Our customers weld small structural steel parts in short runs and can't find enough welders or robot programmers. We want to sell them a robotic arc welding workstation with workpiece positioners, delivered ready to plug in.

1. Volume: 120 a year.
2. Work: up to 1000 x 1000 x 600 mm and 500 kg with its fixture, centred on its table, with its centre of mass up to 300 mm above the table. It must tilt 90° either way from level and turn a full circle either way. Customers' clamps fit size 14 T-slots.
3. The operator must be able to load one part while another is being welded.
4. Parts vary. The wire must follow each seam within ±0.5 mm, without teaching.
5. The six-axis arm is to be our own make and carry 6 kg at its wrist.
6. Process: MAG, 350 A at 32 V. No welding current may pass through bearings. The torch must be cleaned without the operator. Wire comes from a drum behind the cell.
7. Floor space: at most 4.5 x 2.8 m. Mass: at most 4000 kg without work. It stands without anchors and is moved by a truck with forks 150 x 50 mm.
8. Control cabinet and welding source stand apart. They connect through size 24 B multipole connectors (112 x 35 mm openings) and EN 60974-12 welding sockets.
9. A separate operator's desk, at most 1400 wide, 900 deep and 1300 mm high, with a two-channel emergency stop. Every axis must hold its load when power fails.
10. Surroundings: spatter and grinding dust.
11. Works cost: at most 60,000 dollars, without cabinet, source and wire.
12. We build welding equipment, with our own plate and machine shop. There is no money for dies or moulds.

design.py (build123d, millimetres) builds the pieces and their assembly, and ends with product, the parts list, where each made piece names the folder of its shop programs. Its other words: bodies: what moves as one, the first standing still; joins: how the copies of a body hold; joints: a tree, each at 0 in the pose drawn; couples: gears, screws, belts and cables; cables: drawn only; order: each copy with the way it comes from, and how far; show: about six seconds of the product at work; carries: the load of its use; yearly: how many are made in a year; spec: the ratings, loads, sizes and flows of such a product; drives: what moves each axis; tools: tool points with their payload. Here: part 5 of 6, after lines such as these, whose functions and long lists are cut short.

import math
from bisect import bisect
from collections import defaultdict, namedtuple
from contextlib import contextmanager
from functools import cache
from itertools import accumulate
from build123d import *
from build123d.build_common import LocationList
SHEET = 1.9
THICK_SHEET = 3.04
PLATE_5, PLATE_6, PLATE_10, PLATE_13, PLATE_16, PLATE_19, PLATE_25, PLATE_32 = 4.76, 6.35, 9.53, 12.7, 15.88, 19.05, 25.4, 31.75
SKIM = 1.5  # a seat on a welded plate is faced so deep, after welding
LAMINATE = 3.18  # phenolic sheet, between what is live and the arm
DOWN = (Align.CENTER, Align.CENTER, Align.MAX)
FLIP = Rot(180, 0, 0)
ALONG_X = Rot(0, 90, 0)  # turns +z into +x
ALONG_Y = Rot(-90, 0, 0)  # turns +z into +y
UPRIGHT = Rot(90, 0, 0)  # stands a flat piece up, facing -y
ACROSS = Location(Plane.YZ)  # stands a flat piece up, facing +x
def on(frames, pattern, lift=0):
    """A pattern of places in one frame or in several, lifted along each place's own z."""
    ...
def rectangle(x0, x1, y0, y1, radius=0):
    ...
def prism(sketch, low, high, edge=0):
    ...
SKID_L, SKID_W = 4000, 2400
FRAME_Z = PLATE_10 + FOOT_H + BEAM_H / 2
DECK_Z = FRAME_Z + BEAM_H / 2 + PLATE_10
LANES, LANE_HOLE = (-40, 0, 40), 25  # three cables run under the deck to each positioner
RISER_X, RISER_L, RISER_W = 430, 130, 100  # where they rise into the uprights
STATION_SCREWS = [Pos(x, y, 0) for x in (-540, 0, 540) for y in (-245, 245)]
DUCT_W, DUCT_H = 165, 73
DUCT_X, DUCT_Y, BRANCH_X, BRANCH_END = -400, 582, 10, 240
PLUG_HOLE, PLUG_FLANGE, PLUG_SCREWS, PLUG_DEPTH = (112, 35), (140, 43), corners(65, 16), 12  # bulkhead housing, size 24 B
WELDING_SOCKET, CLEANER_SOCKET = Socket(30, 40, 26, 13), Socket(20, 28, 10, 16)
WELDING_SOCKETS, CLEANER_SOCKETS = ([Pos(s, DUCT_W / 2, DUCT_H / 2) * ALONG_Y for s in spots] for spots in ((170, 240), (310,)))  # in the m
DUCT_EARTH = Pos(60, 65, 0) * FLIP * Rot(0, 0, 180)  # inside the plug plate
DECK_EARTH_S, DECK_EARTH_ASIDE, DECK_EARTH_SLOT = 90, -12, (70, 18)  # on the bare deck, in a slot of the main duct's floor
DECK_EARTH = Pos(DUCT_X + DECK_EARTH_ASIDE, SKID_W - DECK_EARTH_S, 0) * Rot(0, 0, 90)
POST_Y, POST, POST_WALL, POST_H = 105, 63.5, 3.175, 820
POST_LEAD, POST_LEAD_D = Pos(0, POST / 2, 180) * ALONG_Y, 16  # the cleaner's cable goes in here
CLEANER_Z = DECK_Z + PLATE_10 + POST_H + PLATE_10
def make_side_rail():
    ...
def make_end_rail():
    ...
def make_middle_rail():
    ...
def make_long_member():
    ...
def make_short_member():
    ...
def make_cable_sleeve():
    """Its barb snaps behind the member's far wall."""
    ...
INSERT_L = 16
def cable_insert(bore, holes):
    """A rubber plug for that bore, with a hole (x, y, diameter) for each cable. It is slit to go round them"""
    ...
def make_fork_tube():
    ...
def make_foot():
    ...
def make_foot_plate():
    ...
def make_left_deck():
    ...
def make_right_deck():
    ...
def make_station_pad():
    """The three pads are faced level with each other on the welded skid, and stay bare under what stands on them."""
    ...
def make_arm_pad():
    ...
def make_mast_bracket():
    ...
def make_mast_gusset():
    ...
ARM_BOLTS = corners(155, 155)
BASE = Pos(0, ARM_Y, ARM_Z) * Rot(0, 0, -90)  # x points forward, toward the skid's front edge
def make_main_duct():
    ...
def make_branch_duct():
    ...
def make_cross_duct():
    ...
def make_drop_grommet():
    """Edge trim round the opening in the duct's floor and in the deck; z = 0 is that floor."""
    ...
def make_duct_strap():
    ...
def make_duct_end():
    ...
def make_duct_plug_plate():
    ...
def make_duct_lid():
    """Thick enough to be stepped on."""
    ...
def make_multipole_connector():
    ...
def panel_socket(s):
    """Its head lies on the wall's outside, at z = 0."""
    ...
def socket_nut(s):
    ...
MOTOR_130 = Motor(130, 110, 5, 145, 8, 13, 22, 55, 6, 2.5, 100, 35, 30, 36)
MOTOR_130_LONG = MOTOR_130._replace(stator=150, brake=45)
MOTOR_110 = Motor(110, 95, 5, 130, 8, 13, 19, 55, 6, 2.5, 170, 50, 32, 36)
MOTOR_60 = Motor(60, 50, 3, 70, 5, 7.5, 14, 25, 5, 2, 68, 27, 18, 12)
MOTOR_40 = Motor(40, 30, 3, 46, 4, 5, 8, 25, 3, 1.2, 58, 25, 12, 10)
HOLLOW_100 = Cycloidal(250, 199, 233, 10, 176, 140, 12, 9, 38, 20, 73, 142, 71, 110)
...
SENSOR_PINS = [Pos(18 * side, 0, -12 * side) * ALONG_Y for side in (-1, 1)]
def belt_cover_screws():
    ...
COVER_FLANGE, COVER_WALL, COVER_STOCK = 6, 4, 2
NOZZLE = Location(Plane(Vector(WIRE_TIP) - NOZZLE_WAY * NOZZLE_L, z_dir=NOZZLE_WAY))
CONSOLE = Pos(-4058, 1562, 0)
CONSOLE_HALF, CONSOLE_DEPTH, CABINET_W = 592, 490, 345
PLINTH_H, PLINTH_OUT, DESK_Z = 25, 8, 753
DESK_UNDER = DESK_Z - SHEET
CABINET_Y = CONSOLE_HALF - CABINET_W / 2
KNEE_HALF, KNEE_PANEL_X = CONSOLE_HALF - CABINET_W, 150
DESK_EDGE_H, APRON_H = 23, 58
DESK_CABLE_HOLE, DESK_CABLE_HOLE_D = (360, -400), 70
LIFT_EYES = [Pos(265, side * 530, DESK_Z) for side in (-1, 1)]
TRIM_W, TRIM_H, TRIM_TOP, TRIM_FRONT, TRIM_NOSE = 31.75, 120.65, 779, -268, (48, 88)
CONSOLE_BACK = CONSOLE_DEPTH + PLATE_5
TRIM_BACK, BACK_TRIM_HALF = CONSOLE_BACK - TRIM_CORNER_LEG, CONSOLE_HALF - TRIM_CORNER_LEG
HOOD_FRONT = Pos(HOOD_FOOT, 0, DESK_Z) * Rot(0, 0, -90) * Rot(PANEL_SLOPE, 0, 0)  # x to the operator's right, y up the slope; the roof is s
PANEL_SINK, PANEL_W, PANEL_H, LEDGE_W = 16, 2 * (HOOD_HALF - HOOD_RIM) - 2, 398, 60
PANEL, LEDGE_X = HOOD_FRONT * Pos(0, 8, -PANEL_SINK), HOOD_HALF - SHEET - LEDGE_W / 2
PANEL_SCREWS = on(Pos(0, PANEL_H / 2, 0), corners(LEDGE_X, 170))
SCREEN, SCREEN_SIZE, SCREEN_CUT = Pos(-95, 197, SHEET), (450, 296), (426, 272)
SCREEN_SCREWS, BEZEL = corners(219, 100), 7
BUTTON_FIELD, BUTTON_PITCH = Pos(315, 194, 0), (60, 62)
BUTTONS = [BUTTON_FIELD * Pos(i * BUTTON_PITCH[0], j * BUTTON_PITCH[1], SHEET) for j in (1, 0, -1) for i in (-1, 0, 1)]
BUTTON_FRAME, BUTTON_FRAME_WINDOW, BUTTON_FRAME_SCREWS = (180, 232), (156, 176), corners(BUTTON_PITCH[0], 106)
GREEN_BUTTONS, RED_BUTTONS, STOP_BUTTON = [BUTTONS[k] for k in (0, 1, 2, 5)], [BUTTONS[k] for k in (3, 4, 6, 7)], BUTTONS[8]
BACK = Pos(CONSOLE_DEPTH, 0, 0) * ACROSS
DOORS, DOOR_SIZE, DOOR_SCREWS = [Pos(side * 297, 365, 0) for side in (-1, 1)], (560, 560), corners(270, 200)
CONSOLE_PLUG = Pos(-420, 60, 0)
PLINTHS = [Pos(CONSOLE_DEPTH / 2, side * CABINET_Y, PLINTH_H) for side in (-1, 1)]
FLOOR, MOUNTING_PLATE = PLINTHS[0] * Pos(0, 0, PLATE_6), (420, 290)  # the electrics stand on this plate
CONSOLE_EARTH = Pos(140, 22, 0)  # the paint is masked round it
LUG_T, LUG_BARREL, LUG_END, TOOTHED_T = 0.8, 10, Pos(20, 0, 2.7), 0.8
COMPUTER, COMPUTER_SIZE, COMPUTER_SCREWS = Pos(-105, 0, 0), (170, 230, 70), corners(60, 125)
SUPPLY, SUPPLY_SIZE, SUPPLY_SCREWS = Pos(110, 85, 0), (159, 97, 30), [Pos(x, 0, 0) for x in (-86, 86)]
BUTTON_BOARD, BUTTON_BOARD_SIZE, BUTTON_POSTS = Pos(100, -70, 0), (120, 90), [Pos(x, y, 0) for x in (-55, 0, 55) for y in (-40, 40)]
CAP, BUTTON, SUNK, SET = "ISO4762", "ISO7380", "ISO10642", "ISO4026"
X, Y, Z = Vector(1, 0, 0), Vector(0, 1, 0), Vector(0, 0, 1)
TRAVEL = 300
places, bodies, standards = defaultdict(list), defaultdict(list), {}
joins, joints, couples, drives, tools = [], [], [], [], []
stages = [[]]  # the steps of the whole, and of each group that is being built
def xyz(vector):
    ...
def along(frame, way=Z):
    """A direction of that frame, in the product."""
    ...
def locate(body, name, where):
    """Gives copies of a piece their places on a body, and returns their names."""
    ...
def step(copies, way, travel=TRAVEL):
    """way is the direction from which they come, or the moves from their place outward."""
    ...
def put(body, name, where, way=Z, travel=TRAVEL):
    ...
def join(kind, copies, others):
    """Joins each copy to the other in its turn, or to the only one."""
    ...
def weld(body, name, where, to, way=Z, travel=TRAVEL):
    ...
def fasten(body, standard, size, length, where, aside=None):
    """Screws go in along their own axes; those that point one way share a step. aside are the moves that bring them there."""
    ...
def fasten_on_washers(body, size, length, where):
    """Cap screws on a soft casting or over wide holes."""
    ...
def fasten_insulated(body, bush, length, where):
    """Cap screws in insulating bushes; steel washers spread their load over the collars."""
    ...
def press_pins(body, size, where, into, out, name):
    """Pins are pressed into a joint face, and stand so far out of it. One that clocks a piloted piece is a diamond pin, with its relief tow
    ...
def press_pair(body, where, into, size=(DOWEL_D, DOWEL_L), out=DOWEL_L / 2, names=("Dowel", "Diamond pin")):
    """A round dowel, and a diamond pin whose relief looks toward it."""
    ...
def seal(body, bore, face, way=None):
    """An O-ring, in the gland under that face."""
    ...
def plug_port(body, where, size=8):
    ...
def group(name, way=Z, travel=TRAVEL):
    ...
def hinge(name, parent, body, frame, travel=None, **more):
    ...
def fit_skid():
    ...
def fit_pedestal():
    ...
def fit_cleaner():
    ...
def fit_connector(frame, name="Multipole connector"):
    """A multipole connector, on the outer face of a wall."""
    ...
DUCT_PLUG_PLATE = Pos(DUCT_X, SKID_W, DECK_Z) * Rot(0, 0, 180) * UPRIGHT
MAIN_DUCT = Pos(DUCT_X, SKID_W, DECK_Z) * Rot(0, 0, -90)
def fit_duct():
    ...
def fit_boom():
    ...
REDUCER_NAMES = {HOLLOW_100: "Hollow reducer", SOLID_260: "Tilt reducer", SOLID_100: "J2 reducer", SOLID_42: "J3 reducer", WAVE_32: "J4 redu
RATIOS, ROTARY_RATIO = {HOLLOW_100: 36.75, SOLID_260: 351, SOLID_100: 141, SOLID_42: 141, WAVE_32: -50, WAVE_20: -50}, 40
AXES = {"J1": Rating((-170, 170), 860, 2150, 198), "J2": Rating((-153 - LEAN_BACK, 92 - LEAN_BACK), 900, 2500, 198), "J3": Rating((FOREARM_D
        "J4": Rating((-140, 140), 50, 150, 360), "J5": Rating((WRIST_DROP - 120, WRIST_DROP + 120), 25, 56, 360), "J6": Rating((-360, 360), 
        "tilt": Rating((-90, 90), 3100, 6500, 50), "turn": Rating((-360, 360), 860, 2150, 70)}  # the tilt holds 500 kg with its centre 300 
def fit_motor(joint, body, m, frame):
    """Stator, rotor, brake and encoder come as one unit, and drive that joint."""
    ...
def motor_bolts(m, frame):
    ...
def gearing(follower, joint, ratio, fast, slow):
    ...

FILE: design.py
def fit_hollow_reducer(joint, case_body, output_body, frame, closure):
    """A hollow reducer with its centre gear and gear case; it comes to its seat from below."""
    name, wheel, case_frame = REDUCER_NAMES[HOLLOW_100], f"{joint} centre gear", frame * GEAR_CASE
    with group(f"{joint} reducer", -Z):
        case, output = locate(case_body, f"{name} case", frame), locate(output_body, f"{name} output", frame)
        sleeve = locate(wheel, f"{name} input", frame * HOLLOW_MESH)
        step(case + output + sleeve, Z)
        gear = put(wheel, "Centre gear", frame * HOLLOW_WHEEL, -along(frame))
        fasten(wheel, CAP, 6, 25, on(frame * HOLLOW_WHEEL * FLIP, WHEEL_SCREWS))
        seal(case_body, HOLLOW_100.pilot, case_frame * FLIP, -along(frame))
        cover = put(case_body, "Gear case", case_frame, -along(frame))
        plug_port(case_body, case_frame * GEAR_CASE_INLET)
        join("press", put(case_body, closure, case_frame * Pos(0, 0, GEAR_CASE_H) * FLIP, -along(frame)), cover)
        if case_body == "turret":
            press_pair(case_body, on(case_frame, GEAR_CASE_DOWELS, GEAR_CASE_FLANGE), cover)
    hinge(wheel, case_body, wheel, frame)
    gearing(wheel, joint, RATIOS[HOLLOW_100], sleeve, output)
    return gear


def fit_pinion_motor(joint, body, frame, gear):
    motor, rotor = frame * HOLLOW_MOTOR, f"{joint} rotor"
    seal(body, MOTOR_130.pilot, motor * FLIP)
    with group(f"{joint} motor", -along(frame), 150):
        fit_motor(joint, body, MOTOR_130, motor)
        pinion = put(rotor, "Pinion", motor * Pos(0, 0, PINION_GAP), along(frame))
        fasten(rotor, SET, 6, 8, motor * Pos(0, 0, PINION_GAP) * PINION_SCREW)
    fasten(body, CAP, 8, 25, motor_bolts(MOTOR_130, motor))
    couples.append({"follows": rotor, "drive": f"{joint} centre gear", "ratio": -WHEEL_TEETH / PINION_TEETH, "between": pinion + gear})


def fit_solid_reducer(case_body, output_body, r, frame, output_frame, way):
    case, output = locate(case_body, f"{REDUCER_NAMES[r]} case", frame), locate(output_body, f"{REDUCER_NAMES[r]} output", output_frame)
    step(case + output, way)
    return output


def fit_inline_motor(joint, body, r, m, frame, output, sense=1):
    """The motor carries the reducer's input gear on its key. Its screws take a long driver, along the flutes."""
    seal(body, m.pilot, frame * Pos(0, 0, -r.motor) * FLIP)
    with group(f"{joint} motor", -along(frame)):
        fit_motor(joint, body, m, frame * Pos(0, 0, -r.motor))
        gear = put(f"{joint} rotor", f"{REDUCER_NAMES[r]} input", frame, along(frame))
        fasten(f"{joint} rotor", SET, 6, 8, frame * input_screw(r, m))
    fasten(body, CAP, 8, 25, motor_bolts(m, frame * Pos(0, 0, -r.motor)))
    gearing(f"{joint} rotor", joint, sense * RATIOS[r], gear, output)


def fit_belt_reducer(joint, housing_body, output_body, w, frame, output_frame, hub):
    """A strain wave unit with its pulley."""
    name, input_body, seat = REDUCER_NAMES[w], f"{joint} input", frame * Pos(0, 0, -w.length)
    with group(f"{joint} reducer", along(frame), 120):
        housing, output, shaft = locate(housing_body, f"{name} housing", frame), locate(output_body, f"{name} output", output_frame), locate(input_body, f"{name} input", frame)
        step(housing + output + shaft, along(frame))
        put(input_body, f"{joint} pulley", seat * Pos(0, 0, PULLEY_PILOT - PULLEY_W - hub), -along(frame))
        fasten(input_body, CAP, 3, 12, on(seat * FLIP, wave_input_screws(w), PULLEY_WEB))
    hinge(input_body, housing_body, input_body, frame)
    gearing(input_body, joint, RATIOS[w], shaft, output)


J5_MOTOR_TURN = Rot(0, 0, -90)  # its plug points down, clear of the plate's bridges


def fit_belt_motor(joint, body, frame, way, belt_frame, turn=Rot()):
    """A motor with its plate and pulley; the belt is laid over both pulleys, and tightened by the plate's slots."""
    rotor, pulley_frame = f"{joint} rotor", frame * turn * Pos(0, 0, MOTOR_PULLEY_Z)
    with group(f"{joint} motor", way):
        put(body, f"{joint} motor plate", frame)
        fit_motor(joint, body, MOTOR_60, frame * turn)
        fasten(body, CAP, 5, 14, motor_bolts(MOTOR_60, frame))
        wheel = put(rotor, "Motor pulley", pulley_frame, along(frame))
        fasten(rotor, SET, 4, PULLEY_SCREW_L, pulley_frame * PULLEY_SCREW)
    loop = locate(body, f"{joint} belt", belt_frame)
    stages[-1].append({"put": loop, "in_place": "threaded"})  # the belt is endless, and is laid over the pulleys
    couples.append({"follows": rotor, "drive": f"{joint} input", "between": wheel + [f"{joint} pulley-1"], "belt": loop[0]})


def fit_upright(end, kind):
    """Sole, wall, two shells and the frame for the cover."""
    sole = put("skid", "Upright sole", end * Pos(0, 0, SOLE_Z))
    wall = weld("skid", f"{kind} wall", end * Pos(UPRIGHT_IN, 0, 0) * ACROSS, sole)
    frame = weld("skid", "Upright frame", end * Pos(UPRIGHT_OUT - PLATE_6, 0, 0) * ACROSS, sole)
    shells = [weld("skid", f"{kind} shell", shell, sole + wall + frame)[0] for shell in on(end, SHELLS)]
    join("weld", shells[:1], shells[1:])
    return wall


def fit_cradle(cradle, station):
    drive_end, idler_end = on(station, ENDS)
    top = put(cradle, "Cradle top", station * Pos(0, 0, CRADLE_TOP - PLATE_19))
    walls = weld(cradle, "Cradle drive wall", drive_end * Pos(CRADLE_IN_L, 0, 0) * ACROSS, top, -Z) + weld(cradle, "Cradle idler wall", idler_end * Pos(CRADLE_IN_L, 0, 0) * ACROSS, top, -Z)
    for end in (drive_end, idler_end):
        weld(cradle, "Cradle side", end * Pos(0, -CRADLE_IN_W, 0) * UPRIGHT, top + walls, along(end, -Y))
    weld(cradle, "Stop pin", idler_end * Pos(CRADLE_HALF_L, 0, STOP_RADIUS) * ALONG_X, walls[1:], along(idler_end, X))


def fit_positioner(side, station):
    tilt, turn, cradle, table = (f"{side} {word}" for word in ("tilt", "turn", "cradle", "table"))
    drive_end, idler_end = on(station, ENDS)
    outward, drive, spindle = along(station, X), station * TILT_DRIVE, station * TURN_DRIVE
    hinge(tilt, "skid", cradle, drive, AXES["tilt"].range)
    hinge(turn, cradle, table, spindle, AXES["turn"].range)
    with group(f"{side} positioner", Z, 1000):
        fit_upright(drive_end, "Drive")
        output = fit_solid_reducer("skid", cradle, SOLID_260, drive, drive, outward)
        adapter = drive * Pos(0, 0, -SOLID_260.motor)
        seal("skid", SOLID_260.pilot, adapter * Pos(0, 0, ADAPTER_L), outward)
        put("skid", "Motor adapter", adapter, outward)
        plug_port("skid", adapter * ADAPTER_INLET)
        fasten("skid", CAP, 10, 100, on(drive * FLIP, case_screws(SOLID_260), SOLID_260.motor))
        fit_inline_motor(tilt, "skid", SOLID_260, MOTOR_130_LONG, drive, output)
        drive_hub = drive_end * Pos(CRADLE_SEAT, 0, 0) * ALONG_X
        seal(cradle, SOLID_260.seal, drive)
        put(cradle, "Drive hub", drive_hub, -outward)
        plug_port(cradle, drive_hub * DRIVE_HUB_OUTLET, OUTLET)
        with group(cradle, -outward):
            fit_cradle(cradle, station)
            trunnion = idler_end * Pos(CRADLE_SEAT, 0, 0) * ALONG_X
            journal = put(cradle, "Trunnion", trunnion, -outward)
            join("press", put(cradle, "Trunnion cable clamp", trunnion * Pos(0, 0, TRUNNION_FLANGE), -outward), journal)
            fasten(cradle, CAP, 10, 35, on(trunnion, TRUNNION_SCREWS, TRUNNION_FLANGE))
        fasten(cradle, CAP, 12, 65, on(drive, output_screws(SOLID_260), DRIVE_HUB_L + PLATE_19 - SKIM))
        with group(f"{side} idler upright", -outward):
            wall = fit_upright(idler_end, "Idler")
            for block in on(idler_end, STOP_BLOCKS):
                weld("skid", "Stop block", block, wall, outward)
                put("skid", "Tilt buffer", block * BUFFER * Pos(0, 0, -BUFFER_POCKET[1]), along(block), 40)
        gear = fit_hollow_reducer(turn, cradle, table, spindle, "Sealing cap")
        fasten_on_washers(cradle, 10, 60, on(spindle * GEAR_CASE, case_screws(HOLLOW_100), GEAR_CASE_FLANGE))
        fit_pinion_motor(turn, cradle, spindle, gear)
        bottom = station * Pos(0, 0, CRADLE_BOTTOM) * FLIP
        put(cradle, "Cradle cover", bottom, -Z)
        fasten(cradle, BUTTON, 6, 12, on(bottom, CRADLE_COVER_SCREWS, THICK_SHEET))
        with group(f"{side} base plate", -Z):
            base = put("skid", "Base plate", station * Pos(0, 0, SOLE_Z - PLATE_19))
            for end in (drive_end, idler_end):
                press_pair("skid", on(end, SOLE_DOWELS, SOLE_Z), base)
        fasten("skid", SUNK, 12, 35, on([drive_end, idler_end], SOLE_SCREWS, UPRIGHT_Z))
        seat = station * BEARING_SEAT  # the bearing comes last, and is tightened where the journal stands
        step(locate("skid", "Bearing unit housing", seat) + locate(cradle, "Bearing unit inner ring", seat), -outward)
        fasten_on_washers("skid", 16, 40, on(seat, BEARING_BOLTS, BEARING_FLANGE))
        fasten(cradle, SET, 10, 10, seat * BEARING_SCREW)
    fasten("skid", SUNK, 12, 35, on(station, STATION_SCREWS, SOLE_Z))
    cover = idler_end * Pos(UPRIGHT_OUT, 0, 0) * ACROSS
    put("skid", "End plate", cover, -outward, 60)
    fasten("skid", BUTTON, 6, 10, on(cover, END_PLATE_SCREWS, THICK_SHEET))
    with group(f"{side} hood", Z, 920):
        weld("skid", "Hood roof", station, put("skid", "Hood", station))
    fasten("skid", BUTTON, 6, 8, on(station, HOOD_SCREWS, SHEET))
    put(cradle, "Earth brush", station * BRUSH)
    fasten(cradle, CAP, 6, 16, on(station * BRUSH, BRUSH_SCREWS, 7))
    hub, top = station * Pos(0, 0, HUB_Z), station * Pos(0, 0, TABLE_Z + PLATE_25)
    seal(table, HOLLOW_100.seal, spindle)
    seal(table, OUTPUT_RING, spindle * FLIP, Z)
    hub_copy = put(table, "Table hub", hub)
    plug_port(table, hub * TABLE_HUB_OUTLET, OUTLET)
    fasten(table, SUNK, 12, 35, on(hub, output_screws(HOLLOW_100), PLATE_19))
    press_pair(table, on(hub, TABLE_DOWELS, PLATE_19), hub_copy, TABLE_DOWEL, TABLE_DOWEL_OUT, ("Table dowel", "Table diamond pin"))
    put(table, "Table insulator", hub * Pos(0, 0, PLATE_19))
    plate_copy = put(table, "Table", station * Pos(0, 0, TABLE_Z))
    fasten_insulated(table, TABLE_BUSH, 40, on(top, TABLE_SCREWS, -TABLE_COUNTERBORE[1]))
    join("press", put(table, "Table cap", on(top, TABLE_SCREWS), Z, 40), plate_copy)
    tools.append({"on": plate_copy[0], "at": xyz(top.position), "payload_kg": 500})


def fit_board(name, frame, posts, aside=None):
    """A board on standoffs, which are screwed into the face of that frame."""
    put("skid", "Standoff", on(frame, posts), aside or along(frame))
    put("skid", name, frame * Pos(0, 0, STANDOFF_L), aside or along(frame))
    fasten("skid", BUTTON, 3, 6, on(frame, posts, STANDOFF_L + BOARD_T), aside)


def fit_lug(body, frame, aside=None):
    """An earth lug between two toothed washers; returns the place of its own screw or nut."""
    for name, lift in (("Toothed washer", 0), ("Earth lug", TOOTHED_T), ("Toothed washer", TOOTHED_T + LUG_T)):
        put(body, name, frame * Pos(0, 0, lift), aside or along(frame))
    return frame * Pos(0, 0, 2 * TOOTHED_T + LUG_T)


def fit_waist():
    drive, back = TURRET * J1_DRIVE, BASE * BACK_FACE
    hinge("J1", "skid", "turret", BASE, AXES["J1"].range)
    put("turret", "Turret", TURRET)
    put("turret", "Eye bolt", TURRET * TURRET_EYE, along(TURRET * TURRET_EYE))
    gear = fit_hollow_reducer("J1", "turret", "skid", drive, "Shaft seal")
    fasten("turret", CAP, 10, 60, on(drive, case_screws(HOLLOW_100), -HOLLOW_100.front))
    stop = TURRET * Pos(J1_STOP_R, TURRET_UNDER, 0) * UPRIGHT
    fasten("turret", CAP, 16, 20, stop)
    join("press", put("turret", "J1 bumper", stop, -Z, 40), ["Cap screw M16x20-1"])
    seal("skid", HOLLOW_100.seal, drive)
    with group("arm base", -Z):
        base = put("skid", "Arm base", BASE)
        plug_port("skid", BASE * J1_OUTLET, J1_OUTLET_SIZE)
        join("glue", put("skid", "Cable tube", BASE * Pos(0, 0, J1_Z)), base)  # retaining compound in the collar's seat
        seal("skid", OUTPUT_RING, BASE * Pos(0, 0, J1_Z), Z)
        fasten("skid", BUTTON, 5, 10, fit_lug("skid", BASE * BASE_EARTH))
        put("skid", "Base cable clamp", BASE * BASE_CLAMP, [100 * along(BASE, X), -100 * Z])
        fasten("skid", SUNK, 6, 20, on(BASE * BASE_CLAMP, BASE_CLAMP_SCREWS))
        put("skid", "Gas valve", BASE * VALVE)
        fasten("skid", CAP, 6, 16, on(BASE * VALVE, VALVE_SCREWS, 5))
    fasten("skid", CAP, 12, 40, on(drive, output_screws(HOLLOW_100), J1_Z - J1_HUB_UNDER))
    clamp = BASE * Pos(0, 0, J1_CLAMP_Z)
    with group("J1 clamp"):
        holder = put("turret", "J1 clamp holder", clamp)
        join("press", put("turret", "J1 cable clamp", clamp), holder)
    fasten("turret", CAP, 6, 16, on(clamp, J1_HOLDER_SCREWS, J1_HOLDER_FOOT))
    fit_pinion_motor("J1", "turret", drive, gear)
    with group("connector plate", along(back)):
        put("skid", "Connector plate", back)
        fit_connector(back * BACK_PLUG * Pos(0, 0, PLATE_6), "Arm connector")
    fasten("skid", CAP, 5, 14, on(back, BACK_SCREWS, PLATE_6))
    lid = back * BATTERY_BOARD * Pos(0, 0, PLATE_6)
    with group("battery lid", along(back)):
        put("skid", "Battery lid", lid)
        fit_board("Battery board", lid * FLIP, BATTERY_POSTS)
    fasten("skid", CAP, 4, 12, on(lid, BATTERY_LID_SCREWS, PLATE_6))


def fit_shoulder():
    drive, output_frame = TURRET * J2_DRIVE, UPPER_ARM * Pos(0, 0, OUTPUT_W)
    hinge("J2", "turret", "upper arm", UPPER_ARM, AXES["J2"].range)
    seal("turret", SOLID_100.pilot, drive * Pos(0, 0, -SOLID_100.front - SOLID_100.flange))
    output = fit_solid_reducer("turret", "upper arm", SOLID_100, drive, output_frame, along(drive))
    fasten("turret", CAP, 8, 35, on(drive, case_screws(SOLID_100), -SOLID_100.front))
    plug_port("turret", TURRET * J2_INLET)
    fit_inline_motor("J2", "turret", SOLID_100, MOTOR_110, drive, output)
    seal("upper arm", SOLID_100.seal, output_frame)
    with group("upper arm", along(drive)):
        arm = put("upper arm", "Upper arm", UPPER_ARM * UPRIGHT)
        plug_port("upper arm", on(UPPER_ARM * UPRIGHT, UPPER_ARM_OUTLETS), OUTLET)
        press_pins("upper arm", OUTPUT_PIN, [UPPER_ARM * Pos(x, 0, OUTPUT_W) * output_pin(r) * FLIP for x, r, _ in UPPER_ARM_HUBS], arm, OUTPUT_PIN_OUT, "Diamond pin 8x24")
    fasten_on_washers("upper arm", 12, 50, on(output_frame, output_screws(SOLID_100), SHOULDER_FLOOR - OUTPUT_W))
    clamps = on(UPPER_ARM * UPRIGHT, HARNESS_CLAMPS)
    put("upper arm", "Harness clamp", clamps, along(drive))
    fasten("upper arm", CAP, 6, 16, on(clamps, CLAMP_SCREW, CLAMP_FOOT))


def fit_elbow():
    drive, output_frame, roll = ELBOW * J3_DRIVE, UPPER_ARM * Pos(UPPER_ARM_L, 0, OUTPUT_W), ELBOW * J4_DRIVE
    motor, back = ELBOW * J4_MOTOR, ELBOW * ELBOW_BACK
    hinge("J3", "upper arm", "elbow", ELBOW, AXES["J3"].range)
    hinge("J4", "elbow", "forearm", roll, AXES["J4"].range)
    with group("elbow", -along(drive)):
        put("elbow", "Elbow housing", ELBOW)
        plug_port("elbow", ELBOW * J3_INLET)
        fasten("elbow", BUTTON, 5, 10, fit_lug("elbow", ELBOW * ELBOW_EARTH))
        seal("elbow", SOLID_42.pilot, drive * Pos(0, 0, -SOLID_42.front - SOLID_42.flange))
        output = fit_solid_reducer("elbow", "upper arm", SOLID_42, drive, output_frame, along(drive))
        fasten("elbow", CAP, 6, 30, on(drive, case_screws(SOLID_42), -SOLID_42.front))
        seal("upper arm", SOLID_42.seal, output_frame)
        fit_inline_motor("J3", "elbow", SOLID_42, MOTOR_110, drive, output, -1)
        fit_belt_reducer("J4", "elbow", "forearm", WAVE_32, roll, roll, J4_PULLEY_HUB)
        fasten("elbow", CAP, 5, 20, on(roll, wave_screws(WAVE_32), WAVE_32.flange))
        fit_belt_motor("J4", "elbow", motor, along(back), roll * Pos(0, 0, J4_BELT_X - J4_SEAT) * Rot(0, 0, 180))
        fasten("elbow", CAP, 5, 14, on(motor * FLIP, J4_EARS))
    fasten_on_washers("upper arm", 10, 30, on(output_frame, output_screws(SOLID_42), ELBOW_FLOOR - OUTPUT_W))
    put("forearm", "Cable liner", ELBOW * FOREARM, along(roll))
    with group("forearm", along(roll)):
        tube = put("forearm", "Forearm", ELBOW * FOREARM)
        for face in (FLIP * wave_pin(WAVE_32), Pos(0, 0, FOREARM_SHOULDER) * SOCKET_PIN):
            press_pins("forearm", MIDDLE_PIN, ELBOW * FOREARM * face, tube, PIN_OUT, "Diamond pin 5x12")
    fasten("forearm", CAP, 5, 20, on(ELBOW * FOREARM, wave_output_screws(WAVE_32), ROOT_WALL))
    join("press", put("forearm", "Forearm cable clamp", ELBOW * FOREARM * Pos(0, 0, FOREARM_SHOULDER - 12), along(roll)), tube)
    with group("elbow cover", along(back)):
        put("elbow", "Elbow cover", back)
        put("elbow", "Cover grommet", back * TORCH_HOLE * Pos(0, 0, SHEET), along(back))
        put("elbow", "Junction block", back * JUNCTION, -along(back))
        fasten("elbow", BUTTON, 4, 10, on(back * JUNCTION, JUNCTION_SCREWS, SHEET))
        fasten("elbow", BUTTON, 5, 10, back * COVER_EARTH * FLIP * Pos(0, 0, SHEET))
        put("elbow", "Earth nut", fit_lug("elbow", back * COVER_EARTH), -along(back))
    fasten("elbow", BUTTON, 4, 8, on(back, ELBOW_COVER_SCREWS, SHEET))
    put("elbow", "Feeder bracket", ELBOW * Pos(0, FEEDER_SHELF, 0) * ALONG_Y, along(ELBOW, Y))
    fasten("elbow", CAP, 6, 16, on(ELBOW, SHELF_SCREWS, PLATE_6))
    put("elbow", "Feeder insulator", ELBOW * FEEDER * Pos(0, -LAMINATE, 0) * ALONG_Y, along(ELBOW, Y))
    put("elbow", "Wire feeder", ELBOW * FEEDER, along(ELBOW, Y))
    fasten_insulated("elbow", SMALL_BUSH, 25, on(ELBOW * FEEDER, FEEDER_SCREWS, LAMINATE + PLATE_6))


def fit_wrist():
    bend, motor, twist, cap = WRIST * J5_DRIVE, WRIST * J5_MOTOR, HAND * J6_DRIVE, HAND * Pos(0, 0, BODY_SIDES[0]) * FLIP
    hinge("J5", "forearm", "hand", WRIST, AXES["J5"].range)
    hinge("J6", "hand", "flange", twist, AXES["J6"].range)
    with group("wrist housing", along(WRIST, X)):
        housing = put("forearm", "Wrist housing", WRIST)
        join("press", put("forearm", "Nose grommet", WRIST * Pos(NOSE_TIP - 9, 0, 0) * ALONG_X, -along(WRIST, X)), housing)
    for bolt in on(WRIST * SOCKET * FLIP, SOCKET_SCREWS, FLANGE_T):
        fasten("forearm", CAP, 5, 20, bolt, [100 * along(bolt, X)])
    fit_belt_reducer("J5", "forearm", "hand", WAVE_20, bend, HAND * J5_OUTPUT_TURN * J5_DRIVE, 0)
    couples[-1]["ratio"] *= -1  # this unit's axis points against the joint's
    fasten("forearm", CAP, 3, 14, on(bend, wave_screws(WAVE_20), WAVE_20.flange))
    fit_belt_motor("J5", "forearm", motor, along(WRIST), WRIST * J5_BELT, J5_MOTOR_TURN)
    fasten("forearm", CAP, 5, 14, on(motor, J5_EARS, PLATE_6))
    output_face = HAND * J5_OUTPUT_TURN * J5_DRIVE * Pos(0, 0, WAVE_20.out)
    put("hand", "J5 liner", output_face, -along(WRIST))
    with group("wrist body", -along(WRIST)):
        body = put("hand", "Wrist body", HAND)
        press_pins("hand", SMALL_PIN, output_face * wave_pin(WAVE_20) * FLIP, body, PIN_OUT, "Diamond pin 4x10")
    fasten("hand", CAP, 4, 14, on(output_face, wave_output_screws(WAVE_20), BODY_WALL))
    posts = on(WRIST * GUARD, GUARD_POSTS)
    put("forearm", "Guard standoff", on(posts, Pos(), -GUARD_POST_L), along(WRIST))
    put("forearm", "Pulley guard", WRIST * GUARD, along(WRIST))
    put("forearm", "Lead clip", posts[1] * Pos(0, 0, SHEET), along(WRIST))
    fasten("forearm", BUTTON, 3, 8, [posts[0] * Pos(0, 0, SHEET), posts[1] * Pos(0, 0, SHEET + 2 * CLIP_T)])
    join("press", put("hand", "Lead bush", HAND * BODY_LEAD * Pos(BODY_ROOM / 2 + 1, 0, 0) * ALONG_X, along(cap), 40), body)
    put("hand", "Wrist cap", cap, along(cap))
    fasten("hand", BUTTON, 3, 8, on(cap, CAP_SCREWS, SHEET))
    with group("J6 drive", along(twist)):
        housing, output, stage = locate("hand", "J6 reducer housing", twist), locate("flange", "J6 reducer output", twist), locate("J6 rotor", "J6 reducer input", twist * ROTARY_MOTOR)
        step(housing + output + stage, along(twist))
        fit_motor("J6", "hand", MOTOR_40, twist * ROTARY_MOTOR)
        fasten("hand", CAP, 4, 12, motor_bolts(MOTOR_40, twist * ROTARY_MOTOR))
    gearing("J6 rotor", "J6", ROTARY_RATIO, stage, output)
    fasten("hand", CAP, 5, 40, on(twist, ROTARY_SCREWS, ROTARY_L))
    put("forearm", "Belt cover", WRIST * Pos(0, 0, TRAY_RIM), along(WRIST))
    fasten("forearm", CAP, 4, 12, on(WRIST, belt_cover_screws(), TRAY_RIM + COVER_FLANGE))

def fit_torch():
    outward, face = along(FLANGE, X), FLANGE * ALONG_X
    with group("torch holder", outward):
        holder = put("flange", "Torch holder", FLANGE)
        press_pins("flange", SMALL_PIN, face * ROTARY_PIN * FLIP, holder, PIN_OUT, "Diamond pin 4x10")
    fasten("flange", CAP, 4, 16, on(face, ROTARY_OUTPUT_SCREWS, HOLDER_WALL))  # with a long driver, through the holder's bore
    with group("torch", outward):
        step(locate("flange", "Torch body", FLANGE) + locate("hand", "Torch swivel", FLANGE) + locate("flange", "Torch neck", FLANGE) + locate("flange", "Torch nozzle", FLANGE * NOZZLE), Z)
        put("flange", "Torch insulator", FLANGE * Pos(0, HOLDER_UNDER - LAMINATE, 0) * ALONG_Y, -outward)
    press_pair("flange", on(FLANGE, TORCH_PINS), holder, TORCH_PIN, TORCH_PIN_OUT, ("Ceramic dowel", "Ceramic diamond pin"))
    fasten_insulated("flange", SMALL_BUSH, 25, on(FLANGE, TORCH_SCREWS, LAMINATE + TORCH_PAD))
    fasten("hand", SET, 6, SWIVEL_SCREW_L, HAND * J6_DRIVE * SWIVEL_SCREW * Pos(0, 0, SWIVEL_SCREW_L))
    press_pair("flange", on(FLANGE, SENSOR_ARM_PINS), holder, SMALL_PIN, PIN_OUT, ("Dowel 4x10", "Diamond pin 4x10"))
    with group("seam sensor", along(FLANGE, Y)):
        arm = put("flange", "Sensor arm", FLANGE)
        press_pair("flange", on(FLANGE * SENSOR, SENSOR_PINS), arm, SMALL_PIN, PIN_OUT, ("Dowel 4x10", "Diamond pin 4x10"))
        put("flange", "Seam sensor", FLANGE * SENSOR, along(FLANGE * SENSOR, Y))
        fasten("flange", CAP, 5, 14, on(FLANGE * SENSOR, SENSOR_SCREWS, PLATE_6))
    fasten("flange", CAP, 5, 14, on(FLANGE, SENSOR_ARM_SCREWS, PLATE_6))
    tools.append({"on": holder[0], "at": xyz(FLANGE.position), "payload_kg": 6})


def upright_at(y, thickness=SHEET):
    """The place of a console piece that is drawn in side view, with its middle at y."""
    return CONSOLE * Pos(0, y + thickness / 2, 0) * UPRIGHT


def fit_console_body():
    back, sides = CONSOLE * BACK, []
    plinths = [put("skid", "Console plinth", CONSOLE * plinth) for plinth in PLINTHS]
    weld("skid", "Mounting plate", CONSOLE * PLINTHS[0], plinths[0])
    for plinth, y in zip(plinths, (-CABINET_Y, CABINET_Y)):
        pair = weld("skid", "Console side", [upright_at(y + side * (CABINET_W - SHEET) / 2) for side in (-1, 1)], plinth)
        weld("skid", "Cabinet front", CONSOLE * Pos(0, y, 0), pair + plinth)
        sides += pair
    weld("skid", "Knee panel", CONSOLE * Pos(KNEE_PANEL_X, 0, 0) * ACROSS, sides[1:3])
    wall = weld("skid", "Console back", back, sides, X)
    desk = weld("skid", "Desk top", CONSOLE * Pos(0, 0, DESK_UNDER), sides + wall)
    weld("skid", "Desk apron", CONSOLE * Pos(0, 0, DESK_UNDER - APRON_H), desk, -X)
    weld("skid", "Desk edge", CONSOLE * Pos(0, 0, DESK_UNDER - DESK_EDGE_H), desk, -X)
    return desk, [sides[0], sides[3]]


def fit_console():
    """The console stands by itself on the floor; it is listed with the skid, as all is that doesn't move"""
    back, panel, floor = CONSOLE * BACK, CONSOLE * PANEL, CONSOLE * FLOOR
    desk, outer_sides = fit_console_body()
    back_trim = weld("skid", "Back trim", CONSOLE * Pos(CONSOLE_BACK + TRIM_W / 2, BACK_TRIM_HALF, TRIM_TOP - TRIM_H / 2) * UPRIGHT, ["Console back-1"], X)
    for side, wall in zip((-1, 1), outer_sides):
        inner = weld("skid", "Trim cheek", upright_at(side * (CONSOLE_HALF + SHEET / 2)), [wall], side * Y)
        rims = [weld("skid", name, upright_at(side * (CONSOLE_HALF + TRIM_W / 2), TRIM_W - 2 * SHEET), inner, side * Y)[0] for name in ("Trim top", "Trim bottom")]
        outer = weld("skid", "Trim cheek", upright_at(side * (CONSOLE_HALF + TRIM_W - SHEET / 2)), rims, side * Y)
        corner = CONSOLE * Pos(CONSOLE_BACK, side * CONSOLE_HALF, TRIM_TOP - TRIM_H) * Rot(0, 0, 45 * side - 45)
        caps = weld("skid", "Trim corner cap", [corner, corner * Pos(0, 0, TRIM_H - SHEET)], back_trim, along(corner, X + Y).normalized())
        weld("skid", "Trim corner", corner, caps + outer + back_trim, along(corner, X + Y).normalized())
    hood_back = weld("skid", "Monitor back", CONSOLE * Pos(CONSOLE_DEPTH - SHEET, 0, 0) * ACROSS, desk)
    hood = weld("skid", "Monitor hood", CONSOLE, hood_back + desk)
    weld("skid", "Panel ledge", [panel * Pos(side * LEDGE_X, PANEL_H / 2, -PLATE_5) for side in (1, -1)], hood, along(panel))
    weld("skid", "Monitor rim", CONSOLE * HOOD_FRONT, hood, along(panel))
    for pad in on(CONSOLE, LIFT_EYES, -SHEET - PLATE_13):
        weld("skid", "Eye pad", pad, desk, [-250 * Z, Y * math.copysign(130, CONSOLE.position.Y - pad.position.Y), 500 * X])
    put("skid", "Eye bolt", on(CONSOLE, LIFT_EYES))
    through_door = [150 * Z, 700 * X]
    put("skid", "Desk grommet", CONSOLE * Pos(*DESK_CABLE_HOLE, DESK_Z), [-250 * Z, 500 * X])
    fasten("skid", BUTTON, 5, 8, fit_lug("skid", floor * CONSOLE_EARTH, through_door), through_door)
    for name, frame, pattern in (("Computer", floor * COMPUTER, COMPUTER_SCREWS), ("Power supply", floor * SUPPLY, SUPPLY_SCREWS)):
        put("skid", name, frame, through_door)
        fasten("skid", BUTTON, 4, 6, on(frame, pattern, 2), through_door)
    fit_board("Button board", floor * BUTTON_BOARD, BUTTON_POSTS, through_door)
    fit_connector(back * CONSOLE_PLUG * Pos(0, 0, PLATE_5))
    with group("operator panel", along(panel)):
        put("skid", "Operator panel", panel)
        put("skid", "Button frame", panel * BUTTON_FIELD * Pos(0, 0, -PLATE_5), -along(panel))
        fasten("skid", BUTTON, 4, 6, on(panel * BUTTON_FIELD, BUTTON_FRAME_SCREWS, SHEET))
        put("skid", "Monitor", panel * SCREEN, along(panel))
        fasten("skid", BUTTON, 4, 6, on(panel * SCREEN * FLIP, SCREEN_SCREWS, SHEET))
        for name, pattern in (("Green button", GREEN_BUTTONS), ("Red button", RED_BUTTONS), ("Stop button", STOP_BUTTON)):
            put("skid", name, on(panel, pattern), along(panel))
        put("skid", "Contact block", on(panel, BUTTONS[:-1]), -along(panel))
        put("skid", "Stop contact block", panel * STOP_BUTTON, -along(panel))
    fasten("skid", BUTTON, 4, 6, on(panel, PANEL_SCREWS, SHEET))
    put("skid", "Console door", on(back, DOORS, PLATE_5), X)
    fasten("skid", BUTTON, 4, 6, on(on(back, DOORS), DOOR_SCREWS, PLATE_5 + SHEET))


fit_skid()
fit_duct()
for side, station in zip(("left", "right"), STATIONS):
    fit_positioner(side, station)
fit_pedestal()
with group("arm", Z, 1000):
    fit_waist()
    fit_shoulder()
    fit_elbow()
    fit_wrist()
for bolt in on(BASE, ARM_BOLTS, ARM_FOOT_H):
    fasten("skid", CAP, 16, 40, bolt, [X * math.copysign(TRAVEL, bolt.position.X)])
fit_torch()
fit_cleaner()
fit_boom()
fit_console()


# ---------------------------------------------------------------- cables

BLACK_CABLE, GREY_CABLE, ORANGE_CABLE, EARTH_LEAD = "black rubber", "#c9c8bf plastic", "orange plastic", "#9ab81e plastic"
HYBRID_D, EARTH_D = 12, 17
PLUG_BACK, ARM_PLUG_BACK, DUCT_LEVEL = PLATE_5 - PLUG_DEPTH, PLATE_6 - PLUG_DEPTH, DECK_Z + DUCT_H / 2
Lane = namedtuple("Lane", "d row x y")  # its y in the row that hangs in the pedestal, and its place in the cable tube
J1_LANES = {"J1": Lane(HYBRID_D, 0, -10, 10), "J2": Lane(HYBRID_D, -14, 10, 10), "harness": Lane(HARNESS_D, -32, 10, -10), "welding": Lane(WELDING_CABLE_D, -54, -10, -10)}
LOOP_BACK, LOOP_FRONT, LOOP_BOTTOM = -78, 46, -400
J4_LANES, TORCH_LANE = {"J5": (-7.5, 8), "J6": (-10.5, 0), "sensor": (-7.5, -8)}, 4.8  # y and z in the liner; the leads lie twice as far out in the forearm's clamp
TRUNNION_LANES = {HYBRID_D: 11, EARTH_D: -8}
TORCH_CABLE_BOW, TORCH_CABLE_BEND = 38, 250  # it lies in one flat bow, which gives the 8 that J5 asks for at its ends
TERMINAL_Z = STANDOFF_L + BOARD_T + 4
BATTERY_LOOP = 110  # the lid can be drawn out 150 and turned over, with the board still plugged in
BOARD_PLUGS = {"supply": (-42, 33), "cabinet": (20, 33), "buttons": [(-42 + 12 * k, -30) for k in range(8)], "battery": (20, 24.5)}


def make_j1_cable_clamp():
    return cable_insert(CABLE_TUBE_BORE, [(lane.x, lane.y, lane.d) for lane in J1_LANES.values()])


def make_base_cable_clamp():
    """Takes the strain off the connector."""
    with BuildPart() as clamp:
        add(prism(rectangle(-8, 8, -28, 29, 3), BOX_FLOOR, 72, 2))
        for name in ("J1", "J2", "harness"):
            with Locations(Pos(0, J1_LANES[name].row - BASE_CLAMP.position.Y, BACK_FACE.position.Z) * ALONG_X):
                Cylinder(J1_LANES[name].d / 2, 16, mode=Mode.SUBTRACT)
        with Locations(on(Pos(), BASE_CLAMP_SCREWS, -BOX_FLOOR)):
            Cylinder(3, 14, align=DOWN, mode=Mode.SUBTRACT)
    return clamp.part


def make_trunnion_cable_clamp():
    return cable_insert(TRUNNION_BORE, [(0, -y, d) for d, y in TRUNNION_LANES.items()])


def make_forearm_cable_clamp():
    """Grips the two motor leads; the sensor's lead slides in it, and the torch cable is drawn through it with its plug."""
    return cable_insert(FOREARM_BORE, [(0, 0, SWIVEL_SOCKET[0] + 2), *((-2 * z, 2 * y, d) for (y, z), d in zip(J4_LANES.values(), (WRIST_LEAD_D, WRIST_LEAD_D, LEAD_D + 1)))])


def run(body, frame, *points):
    return [(body, (frame * Pos(*point)).position) for point in points]


def cable(d, finish, *runs, radius=0):
    """Straight from corner to corner, and round each at that radius or at three diameters."""
    spots = [spot for part in runs for spot in part]
    ways = [(b - a).normalized() for (_, a), (_, b) in zip(spots, spots[1:])]
    through = []
    for (body, spot), before, after in zip(spots, [ways[0], *ways], [*ways, ways[-1]]):
        turn = before.get_angle(after)
        reach = (radius or 3.05 * d) * math.tan(math.radians(turn / 2))
        through += [[body, xyz(spot - before * reach), xyz(before)], [body, xyz(spot + after * reach), xyz(after)]] if turn > 2 else [[body, xyz(spot), xyz(before)]]
    return {"d": d, "finish": finish, "through": through}


def plug_of(frame, m, way):
    """The middle of that face of a motor's plug."""
    return (frame * Pos(m.side / 2 + m.plug / 2, 0, -0.65 * m.stator) * Pos(way * (m.plug / 2))).position


def lug_run(body, frame, *points):
    """From an earth lug's barrel, in its own frame."""
    end = LUG_END.position + Vector(0, 0, TOOTHED_T)
    return run(body, frame, end, *(end + Vector(point) for point in points))


def positioner_cables(side, station, columns, socket):
    """columns are the places of the two motors' cables and of the welding return across the main duct."""
    cradle, under, way = f"{side} cradle", FRAME_Z - TILT_Z, math.copysign(1, station.position.X)
    lanes = [(station * Pos(0, lane, 0)).position.Y for lane in LANES]

    def supply(column, y):
        """Those beside the sockets dip under the welding returns."""
        x = DUCT_X + column
        dip = [(x, SKID_W - s, z) for s, z in ((40, DUCT_LEVEL), (130, DECK_Z + 10), (280, DECK_Z + 10), (370, DUCT_LEVEL))] if column > 0 else []
        return run("skid", Pos(), (x, SKID_W + PLUG_BACK, DUCT_LEVEL), *dip, (x, y, DUCT_LEVEL), (x, y, FRAME_Z))

    def through_trunnion(lane, d):
        y = TRUNNION_LANES[d]
        return run("skid", station, (-405, lane, under), (-405, lane, -420), (-460, y, -150), (-460, y, 0)) + run(cradle, station, (-CRADLE_SEAT - TRUNNION_FLANGE - INSERT_L, y, 0))

    tilt_plug = plug_of(TILT_DRIVE * Pos(0, 0, -SOLID_260.motor), MOTOR_130_LONG, X)
    turn_plug = plug_of(TURN_DRIVE * HOLLOW_MOTOR, MOTOR_130, Y)
    brush, terminal, x = BRUSH.position + Vector(-10, 20, 20), (MAIN_DUCT * socket * Pos(0, 0, -WELDING_SOCKET.inside)).position, DUCT_X + columns[2]
    return [
        cable(HYBRID_D, ORANGE_CABLE, supply(columns[0], lanes[1]), run("skid", station, (RISER_X, 0, under), (RISER_X, 0, -300), (tilt_plug.X, 0, -180), tilt_plug)),
        cable(HYBRID_D, ORANGE_CABLE, supply(columns[1], lanes[2]), through_trunnion(LANES[2], HYBRID_D),
              run(cradle, station, (-120, TRUNNION_LANES[HYBRID_D], 0), (-20, 110, turn_plug.Z), (turn_plug.X, 110, turn_plug.Z), turn_plug)),
        cable(EARTH_D, BLACK_CABLE, run("skid", Pos(), terminal, (x, terminal.Y, DUCT_LEVEL), (x, lanes[0] + 12, DUCT_LEVEL), (x + 40 * way, lanes[0], FRAME_Z)), through_trunnion(LANES[0], EARTH_D),
              run(cradle, station, (BRUSH_LEAD[0], TRUNNION_LANES[EARTH_D], 0), (*BRUSH_LEAD, 95), (*BRUSH_LEAD, brush.Z), brush)),
    ]


def duct_cables():
    """The cleaner's 6 mm air line and its lead, which dips under the welding returns, and the earth leads of the duct and of the skid."""
    x, y, entry = DUCT_X + 41, DUCT_Y + 53, DECK_Z + PLATE_10 + POST_LEAD.position.Z
    terminal, plug = (MAIN_DUCT * CLEANER_SOCKETS[0] * Pos(0, 0, -CLEANER_SOCKET.inside)).position, SKID_W + PLUG_BACK
    return [
        cable(6, BLACK_CABLE, run("skid", Pos(), terminal, (x, terminal.Y, DUCT_LEVEL), (x, y, DUCT_LEVEL), (BRANCH_X, y, DUCT_LEVEL), (BRANCH_X, POST_Y + 100, DUCT_LEVEL), (-2.2, POST_Y + 100, entry), (-2.2, POST_Y, entry), (-2.2, POST_Y, CLEANER_Z))),
        cable(4, BLACK_CABLE, run("skid", Pos(), *[(x + 7, SKID_W - s, z) for s, z in ((-PLUG_BACK, DUCT_LEVEL), (40, DUCT_LEVEL), (130, DECK_Z + 10), (280, DECK_Z + 10), (370, DUCT_LEVEL))],
                                  (x + 7, y + 7, DUCT_LEVEL), (BRANCH_X + 7, y + 7, DUCT_LEVEL), (BRANCH_X + 7, POST_Y + 100, DUCT_LEVEL), (3.3, POST_Y + 100, entry), (3.3, POST_Y, entry), (3.3, POST_Y, CLEANER_Z))),
        cable(4, EARTH_LEAD, lug_run("skid", DUCT_PLUG_PLATE * DUCT_EARTH, (14, 0, 0), (14, 0, 33)), run("skid", Pos(), (DUCT_X - 22, plug - 29, DUCT_LEVEL), (DUCT_X - 22, plug, DUCT_LEVEL))),
        cable(4, EARTH_LEAD, lug_run("skid", Pos(0, 0, DECK_Z) * DECK_EARTH, (12, 0, 0)), run("skid", Pos(), (DUCT_X + DECK_EARTH_ASIDE, plug - 14, DUCT_LEVEL), (DUCT_X + DECK_EARTH_ASIDE, plug, DUCT_LEVEL))),
    ]


def arm_cables():
    plug_x, plug_z, valve = BOX_BACK - ARM_PLUG_BACK, BACK_FACE.position.Z, VALVE.position

    def rise(name):
        """From the connector or from the valve, in a loop that hangs in the pedestal, and up the J1 tube."""
        _, row, x, y = J1_LANES[name]
        start = [(valve.X + 3, valve.Y, BOX_H), (valve.X + 3, valve.Y, 50), (LOOP_BACK, row, 50)] if name == "welding" else [(plug_x, row, plug_z), (LOOP_BACK, row, plug_z)]
        loop = [(LOOP_BACK, row, LOOP_BOTTOM), (LOOP_FRONT, row, LOOP_BOTTOM), (LOOP_FRONT, row, LOOP_BOTTOM + 80), (x, row, -180)]
        return run("skid", BASE, *start, *loop) + run("turret", BASE, (x, y, -40), (x, y, J1_CLAMP_Z))

    def over_the_joints(name, w):
        x = J1_LANES[name].x
        return run("turret", TURRET, (x, 343 - x, 10), (51 + x, 353 - x, w), (J2_OUT, J2_UP, w)) + run("upper arm", UPPER_ARM, (UPPER_ARM_L / 2, 0, w), (UPPER_ARM_L, 0, w))

    j1_plug, j2_plug = plug_of(J1_DRIVE * HOLLOW_MOTOR, MOTOR_130, -Y), plug_of(J2_DRIVE * Pos(0, 0, -SOLID_100.motor), MOTOR_110, X)
    j3_plug, j4_plug = plug_of(J3_DRIVE * Pos(0, 0, -SOLID_42.motor), MOTOR_110, -Y), plug_of(J4_MOTOR, MOTOR_60, -Y)
    j5_plug, j6_plug = plug_of(J5_MOTOR * J5_MOTOR_TURN, MOTOR_60, -Y), plug_of(J6_DRIVE * ROTARY_MOTOR, MOTOR_40, -Y)
    back, level, _ = (ELBOW_BACK * JUNCTION).position
    inside, feeder, socket, stud = back + JUNCTION_SIZE[2], FEEDER.position + Vector(59, 0, 0), (FEEDER * FEEDER_SOCKET).position, FEEDER.position + Vector(20, 36, 28)
    swivel = FLANGE_L + SWIVEL_BACK

    def through_j4(start, name):
        y, z = J4_LANES[name]
        return (run("elbow", ELBOW, (inside, level, start), (65, level, start), (120, J4_OFFSET + y, z))
                + run("forearm", ELBOW * FOREARM, (-z, y, 20), (-2 * z, 2 * y, 120), (-2 * z, 2 * y, FOREARM_SHOULDER + 15)))

    battery = (BACK_FACE * BATTERY_BOARD * Pos(0, 0, PLATE_6) * FLIP * Pos(*BOARD_PLUGS["battery"], TERMINAL_Z)).position
    service_loop = [battery + Vector(BATTERY_LOOP, 0, 0), battery + Vector(BATTERY_LOOP, -26, 0), battery + Vector(45, -26, 0), (plug_x + 16, 0, plug_z - 13)]
    lug, cover_lug = ((place * Pos(0, 0, TOOTHED_T) * LUG_END).position for place in (ELBOW_EARTH, COVER_EARTH))
    wide = WRIST_LEAD_D / 2 + 0.3 - J5_LINER.bore / 2  # the J6 lead swings wide in the liner, into each of its bends
    over_guard = [(190, 0, -45), (GUARD_L + 15, 0, SHEET + 5.3), (wide, 0, SHEET + 9), (wide, 0, -20)]
    return [
        cable(HYBRID_D, BLACK_CABLE, rise("J1"), run("turret", TURRET, (-10, 345, -10), (-86, 345, -10), (-86, j1_plug.Y, j1_plug.Z), j1_plug)),
        cable(HYBRID_D, BLACK_CABLE, rise("J2"), run("turret", TURRET, (10, 345, -10), (85, 345, -10), (85, 345, j2_plug.Z), (J2_OUT, 345, j2_plug.Z), j2_plug)),
        cable(HARNESS_D, GREY_CABLE, rise("harness"), over_the_joints("harness", HARNESS_W), run("elbow", ELBOW, (-45, level, HARNESS_W), (-45, level, 23), (back, level, 23))),
        cable(WELDING_CABLE_D, GREY_CABLE, rise("welding"), over_the_joints("welding", WELDING_CABLE_W), run("elbow", ELBOW, (stud.X, stud.Y, WELDING_CABLE_W), stud)),
        cable(LEAD_D, BLACK_CABLE, run("skid", BASE, (valve.X - 10, valve.Y, BOX_H), (valve.X - 10, valve.Y, 86), (valve.X - 10, -72, 56), (plug_x, -72, 56))),
        cable(4, EARTH_LEAD, lug_run("skid", BASE * BASE_EARTH, (6, 0, 0), (40, 0, 8)), run("skid", BASE, (-200, -56, 70), (plug_x, -56, 70))),
        cable(4, BLACK_CABLE, run("skid", BASE, battery, *service_loop, (plug_x, 0, plug_z - 13))),
        cable(HYBRID_D, BLACK_CABLE, run("elbow", ELBOW, (back, level, -22), (-28, level, -22), (j3_plug.X, level, j3_plug.Z), j3_plug)),
        cable(4, EARTH_LEAD, run("elbow", ELBOW, (back, level, -10), (-48, level, -10), (lug.X, level - 16, -50), (lug.X, 50, -50), (lug.X, 29, lug.Z), lug)),
        cable(4, EARTH_LEAD, run("elbow", ELBOW * ELBOW_BACK, (JUNCTION.position.X + JUNCTION_SIZE[0] / 2, cover_lug.Y, cover_lug.Z), cover_lug)),
        cable(6, BLACK_CABLE, run("elbow", ELBOW, (back, level, -1), (feeder.X, level, -1))),
        cable(WRIST_LEAD_D, ORANGE_CABLE, run("elbow", ELBOW, (inside, level - 6, j4_plug.Z - 4), (j4_plug.X, level - 6, j4_plug.Z), j4_plug)),
        cable(WRIST_LEAD_D, ORANGE_CABLE, through_j4(14, "J5"), run("forearm", WRIST, (-345, j5_plug.Y, j5_plug.Z), j5_plug)),
        cable(WRIST_LEAD_D, ORANGE_CABLE, through_j4(0, "J6"), run("forearm", WRIST, (-370, -16, 26), (-335, 8, 44), (-225, 16, 44)), run("forearm", WRIST * GUARD, *over_guard),
              run("hand", HAND * BODY_LEAD, (wide, 0, 30), (wide, 0, 0), (79, 0, 0)), run("hand", HAND, j6_plug + Vector(0, 0, 6), j6_plug)),
        cable(LEAD_D, GREY_CABLE, through_j4(-14, "sensor"), run("forearm", WRIST, (-300, 0, -11.5), (-200, 0, -11.5), (0, 0, -13)), run("hand", HAND, (swivel, 0, -13))),
        cable(LEAD_D, GREY_CABLE, run("flange", FLANGE, (70, 0, -20), (70, 0, -46), (190, 22, -46)), run("flange", FLANGE * SENSOR, (-95, 24, -14), (-SENSOR_SIZE[0] / 2, 24, -14))),
        cable(WELDING_CABLE_D, GREY_CABLE, run("elbow", ELBOW, socket, (-31, socket.Y, 0), (82, J4_OFFSET + TORCH_LANE, 0)),
              run("forearm", ELBOW * FOREARM, (0, TORCH_LANE, 40), (0, TORCH_CABLE_BOW, 180), (0, 0, 320)), run("forearm", WRIST, (-380, 0, 0), (NOSE_TIP, 0, 2.5), (0, 0, 0)),
              run("hand", HAND, (swivel + TRUMPET_L + SWIVEL_SOCKET[1], 0, 0)), radius=TORCH_CABLE_BEND),
    ]


def console_cables():
    floor, panel, board_frame = CONSOLE * FLOOR, CONSOLE * PANEL, CONSOLE * FLOOR * BUTTON_BOARD
    plug_x, computer_x = CONSOLE_DEPTH / 2 + PLUG_BACK, COMPUTER.position.X + COMPUTER_SIZE[0] / 2
    supply_in, supply_out = (SUPPLY.position.X + side * SUPPLY_SIZE[0] / 2 for side in (1, -1))

    def to_panel(k, place, depth):
        """Up through the desk, in a bundle four abreast, to the back of a part in the panel."""
        x, y = DESK_CABLE_HOLE[0] + 10 * (k % 4) - 15, DESK_CABLE_HOLE[1] + 10 * (k // 4) - 10
        return run("skid", CONSOLE, (x, y, 400), (x, y, DESK_Z + 40)) + run("skid", panel * place, (0, 0, -depth - 40), (0, 0, -depth))

    def terminal(spot, top):
        return run("skid", board_frame, (*spot, TERMINAL_Z), (*spot, top))

    block, lug = SHEET + 46, (CONSOLE_EARTH * Pos(0, 0, TOOTHED_T) * LUG_END).position
    return [
        cable(8, BLACK_CABLE, run("skid", floor, (plug_x, 46, 22), (supply_in, 46, 22))),
        cable(4, EARTH_LEAD, run("skid", floor, (plug_x, lug.Y, 22), (215, lug.Y, 22), (185, lug.Y, lug.Z), lug)),
        cable(6, GREY_CABLE, run("skid", floor, (plug_x, 10, 35), (computer_x, 10, 35))),
        cable(LEAD_D, BLACK_CABLE, run("skid", floor, (supply_out, 100, 15), (computer_x, 100, 15))),
        cable(LEAD_D, BLACK_CABLE, terminal(BOARD_PLUGS["supply"], 65), run("skid", floor, (0, 55, 65), (0, 55, 15), (supply_out, 55, 15))),
        cable(6, GREY_CABLE, terminal(BOARD_PLUGS["cabinet"], 40), run("skid", floor, (plug_x, BUTTON_BOARD.position.Y + BOARD_PLUGS["cabinet"][1], 40))),
        *[cable(4, GREY_CABLE, terminal(spot, 150), to_panel(k, button, block)) for k, (spot, button) in enumerate(zip(BOARD_PLUGS["buttons"], BUTTONS))],
        cable(6, "yellow plastic", run("skid", floor, (plug_x, -12, 35), (190, -12, 35), (190, -12, 150)), to_panel(8, STOP_BUTTON, block)),
        cable(LEAD_D, BLACK_CABLE, run("skid", floor, (supply_out, 78, 15), (5, 78, 15), (5, 78, 150)), to_panel(10, SCREEN * Pos(170, -100, 0), 45)),
        cable(6, BLACK_CABLE, run("skid", floor, (computer_x, 30, 45), (10, 30, 45), (10, 30, 150)), to_panel(11, SCREEN * Pos(140, -100, 0), 45)),
    ]

# Rails. The control cabinet and the welding source stand apart; their cables end at the multipole connectors of arm, duct and console, at the duct's two welding sockets and at that of the gas valve.
#   200 V, three-phase, from the cabinet's ten servo drives: 10.5 A (27 peak) to J1 and each turn motor, 9 A (27) to J2 and J3, 11 A (33) to each tilt motor, 2.6 A (8) to J4 and J5, 1.5 A (4.5) to J6.
#   24 V, 10 A, from the cabinet's brake relays: 0.9 A to each large brake and 0.3 A to each small one.
#   5 V, 2 A, from the drives' encoder inputs; the battery board's two 3.6 V cells keep the arm's encoders counting while the cabinet is off. The positioners' cells are in the cabinet.
#   Each motor has one hybrid cable for its phases, earth, brake and encoder. J1, J2, tilt and turn have their own; J3 to J6 share the harness as far as the elbow's 40 A junction block, which also earths the elbow and its cover.
#   In the arm's connector J1 to J3 have 40 A contacts, and J4 to J6 contacts of 10 A at 250 V; brakes, encoders and signals have contacts of 4 A.
#   Earth leads run from the connectors to screws of their own on the duct, on the skid's deck and on the arm's base. Pedestal and uprights stand on bare, machined faces.
#   24 V, 5 A, from the welding source: wire feeder (2.7 A) and seam sensor (0.2 A, with its Ethernet pairs) by the harness, gas valve (0.25 A) by its own lead; the cleaner (0.4 A) by the duct's connector and its own lead.
#   Welding circuit, 350 A at 32 V, in 70 mm2 throughout: insulated socket on the gas valve, welding cable, feeder, torch cable, swivel, arc, table, earth brush, earth cable, welding socket.
#   Feeder, torch and tables are insulated from what carries them. The sensor's lines cross J6 on the swivel's slip rings.
#   Welding cable and torch cable are coaxial, with the gas way inside; the torch cable has a 22 mm twist-lock plug in front, and is drawn out at the elbow once the feeder is off.
#   The wire comes from its drum to the feeder in a conduit on the boom's loops, which is no part of the cell.
#   230 V, 1 A, from a breaker in the cabinet to the console's fused supply, which gives 24 V, 6 A to the computer, the monitor and the button board. The console's frame has its own earth lead and screw.
#   The eight buttons reach the cabinet's inputs through the board's optocouplers. Both contacts of the stop button go straight to the cabinet's safety relay, which cuts the drives and lets the brakes close.
#   The fence that must stand round the cell isn't drawn. Each table's gate needs a switch of its own to the cabinet's safety control, which must stop that table, and the arm too if it is there or turns that way.
cables = [*positioner_cables("left", STATIONS[0], (-50, -37, -20), WELDING_SOCKETS[0]), *positioner_cables("right", STATIONS[1], (14, 28, -2), WELDING_SOCKETS[1]), *duct_cables(), *arm_cables(), *console_cables()]


def copies(name, piece):
    return [place * piece for place in places[name]]


if __name__ == "__main__":
    assembly = Compound(children=[
        *copies("Side rail", make_side_rail()),  # Side rail
        *copies("Short member", make_short_member()),  # Short member
        *copies("Middle rail", make_middle_rail()),  # Middle rail
        *copies("Long member", make_long_member()),  # Long member
        *copies("End rail", make_end_rail()),  # End rail
        *copies("Fork tube", make_fork_tube()),  # Fork tube
        *copies("Foot", make_foot()),  # Foot
        *copies("Foot plate", make_foot_plate()),  # Foot plate
        *copies("Left deck", make_left_deck()),  # Left deck
        *copies("Right deck", make_right_deck()),  # Right deck
        *copies("Station pad", make_station_pad()),  # Station pad
        *copies("Arm pad", make_arm_pad()),  # Arm pad
        *copies("Mast bracket", make_mast_bracket()),  # Mast bracket
        *copies("Cable sleeve", make_cable_sleeve()),  # Cable sleeve
        *copies("Mast gusset", make_mast_gusset()),  # Mast gusset
        *copies("Cross duct", make_cross_duct()),  # Cross duct
        *copies("Main duct", make_main_duct()),  # Main duct
        *copies("Branch duct", make_branch_duct()),  # Branch duct
        *copies("Duct end", make_duct_end()),  # Duct end
        *copies("Duct plug plate", make_duct_plug_plate()),  # Duct plug plate
        *copies("Duct strap", make_duct_strap()),  # Duct strap
        *copies("Multipole connector", make_multipole_connector()),  # Multipole connector
        *copies("Drop grommet", make_drop_grommet()),  # Drop grommet
        *copies("Welding socket", panel_socket(WELDING_SOCKET)),  # Welding socket
        *copies("Welding socket nut", socket_nut(WELDING_SOCKET)),  # Welding socket nut
        *copies("Cleaner socket", panel_socket(CLEANER_SOCKET)),  # Cleaner socket
        *copies("Cleaner socket nut", socket_nut(CLEANER_SOCKET)),  # Cleaner socket nut
        *copies("Duct lid", make_duct_lid()),  # Duct lid
        *copies("Upright sole", make_upright_sole()),  # Upright sole
        *copies("Drive wall", make_drive_wall()),  # Drive wall
        *copies("Upright frame", make_upright_frame()),  # Upright frame
        *copies("Drive shell", make_drive_shell()),  # Drive shell
        *copies("Tilt reducer case", cycloidal_case(SOLID_260)),  # Tilt reducer case
        *copies("Tilt reducer output", cycloidal_output(SOLID_260)),  # Tilt reducer output
        *copies("Motor adapter", make_motor_adapter()),  # Motor adapter
        *copies("Motor 2500 W stator", motor_stator(MOTOR_130_LONG)),  # Motor 2500 W stator
        *copies("Motor 2500 W rotor", motor_rotor(MOTOR_130_LONG)),  # Motor 2500 W rotor
        *copies("Motor 2500 W brake", motor_brake(MOTOR_130_LONG)),  # Motor 2500 W brake
        *copies("Motor 2500 W encoder", motor_encoder(MOTOR_130_LONG)),  # Motor 2500 W encoder
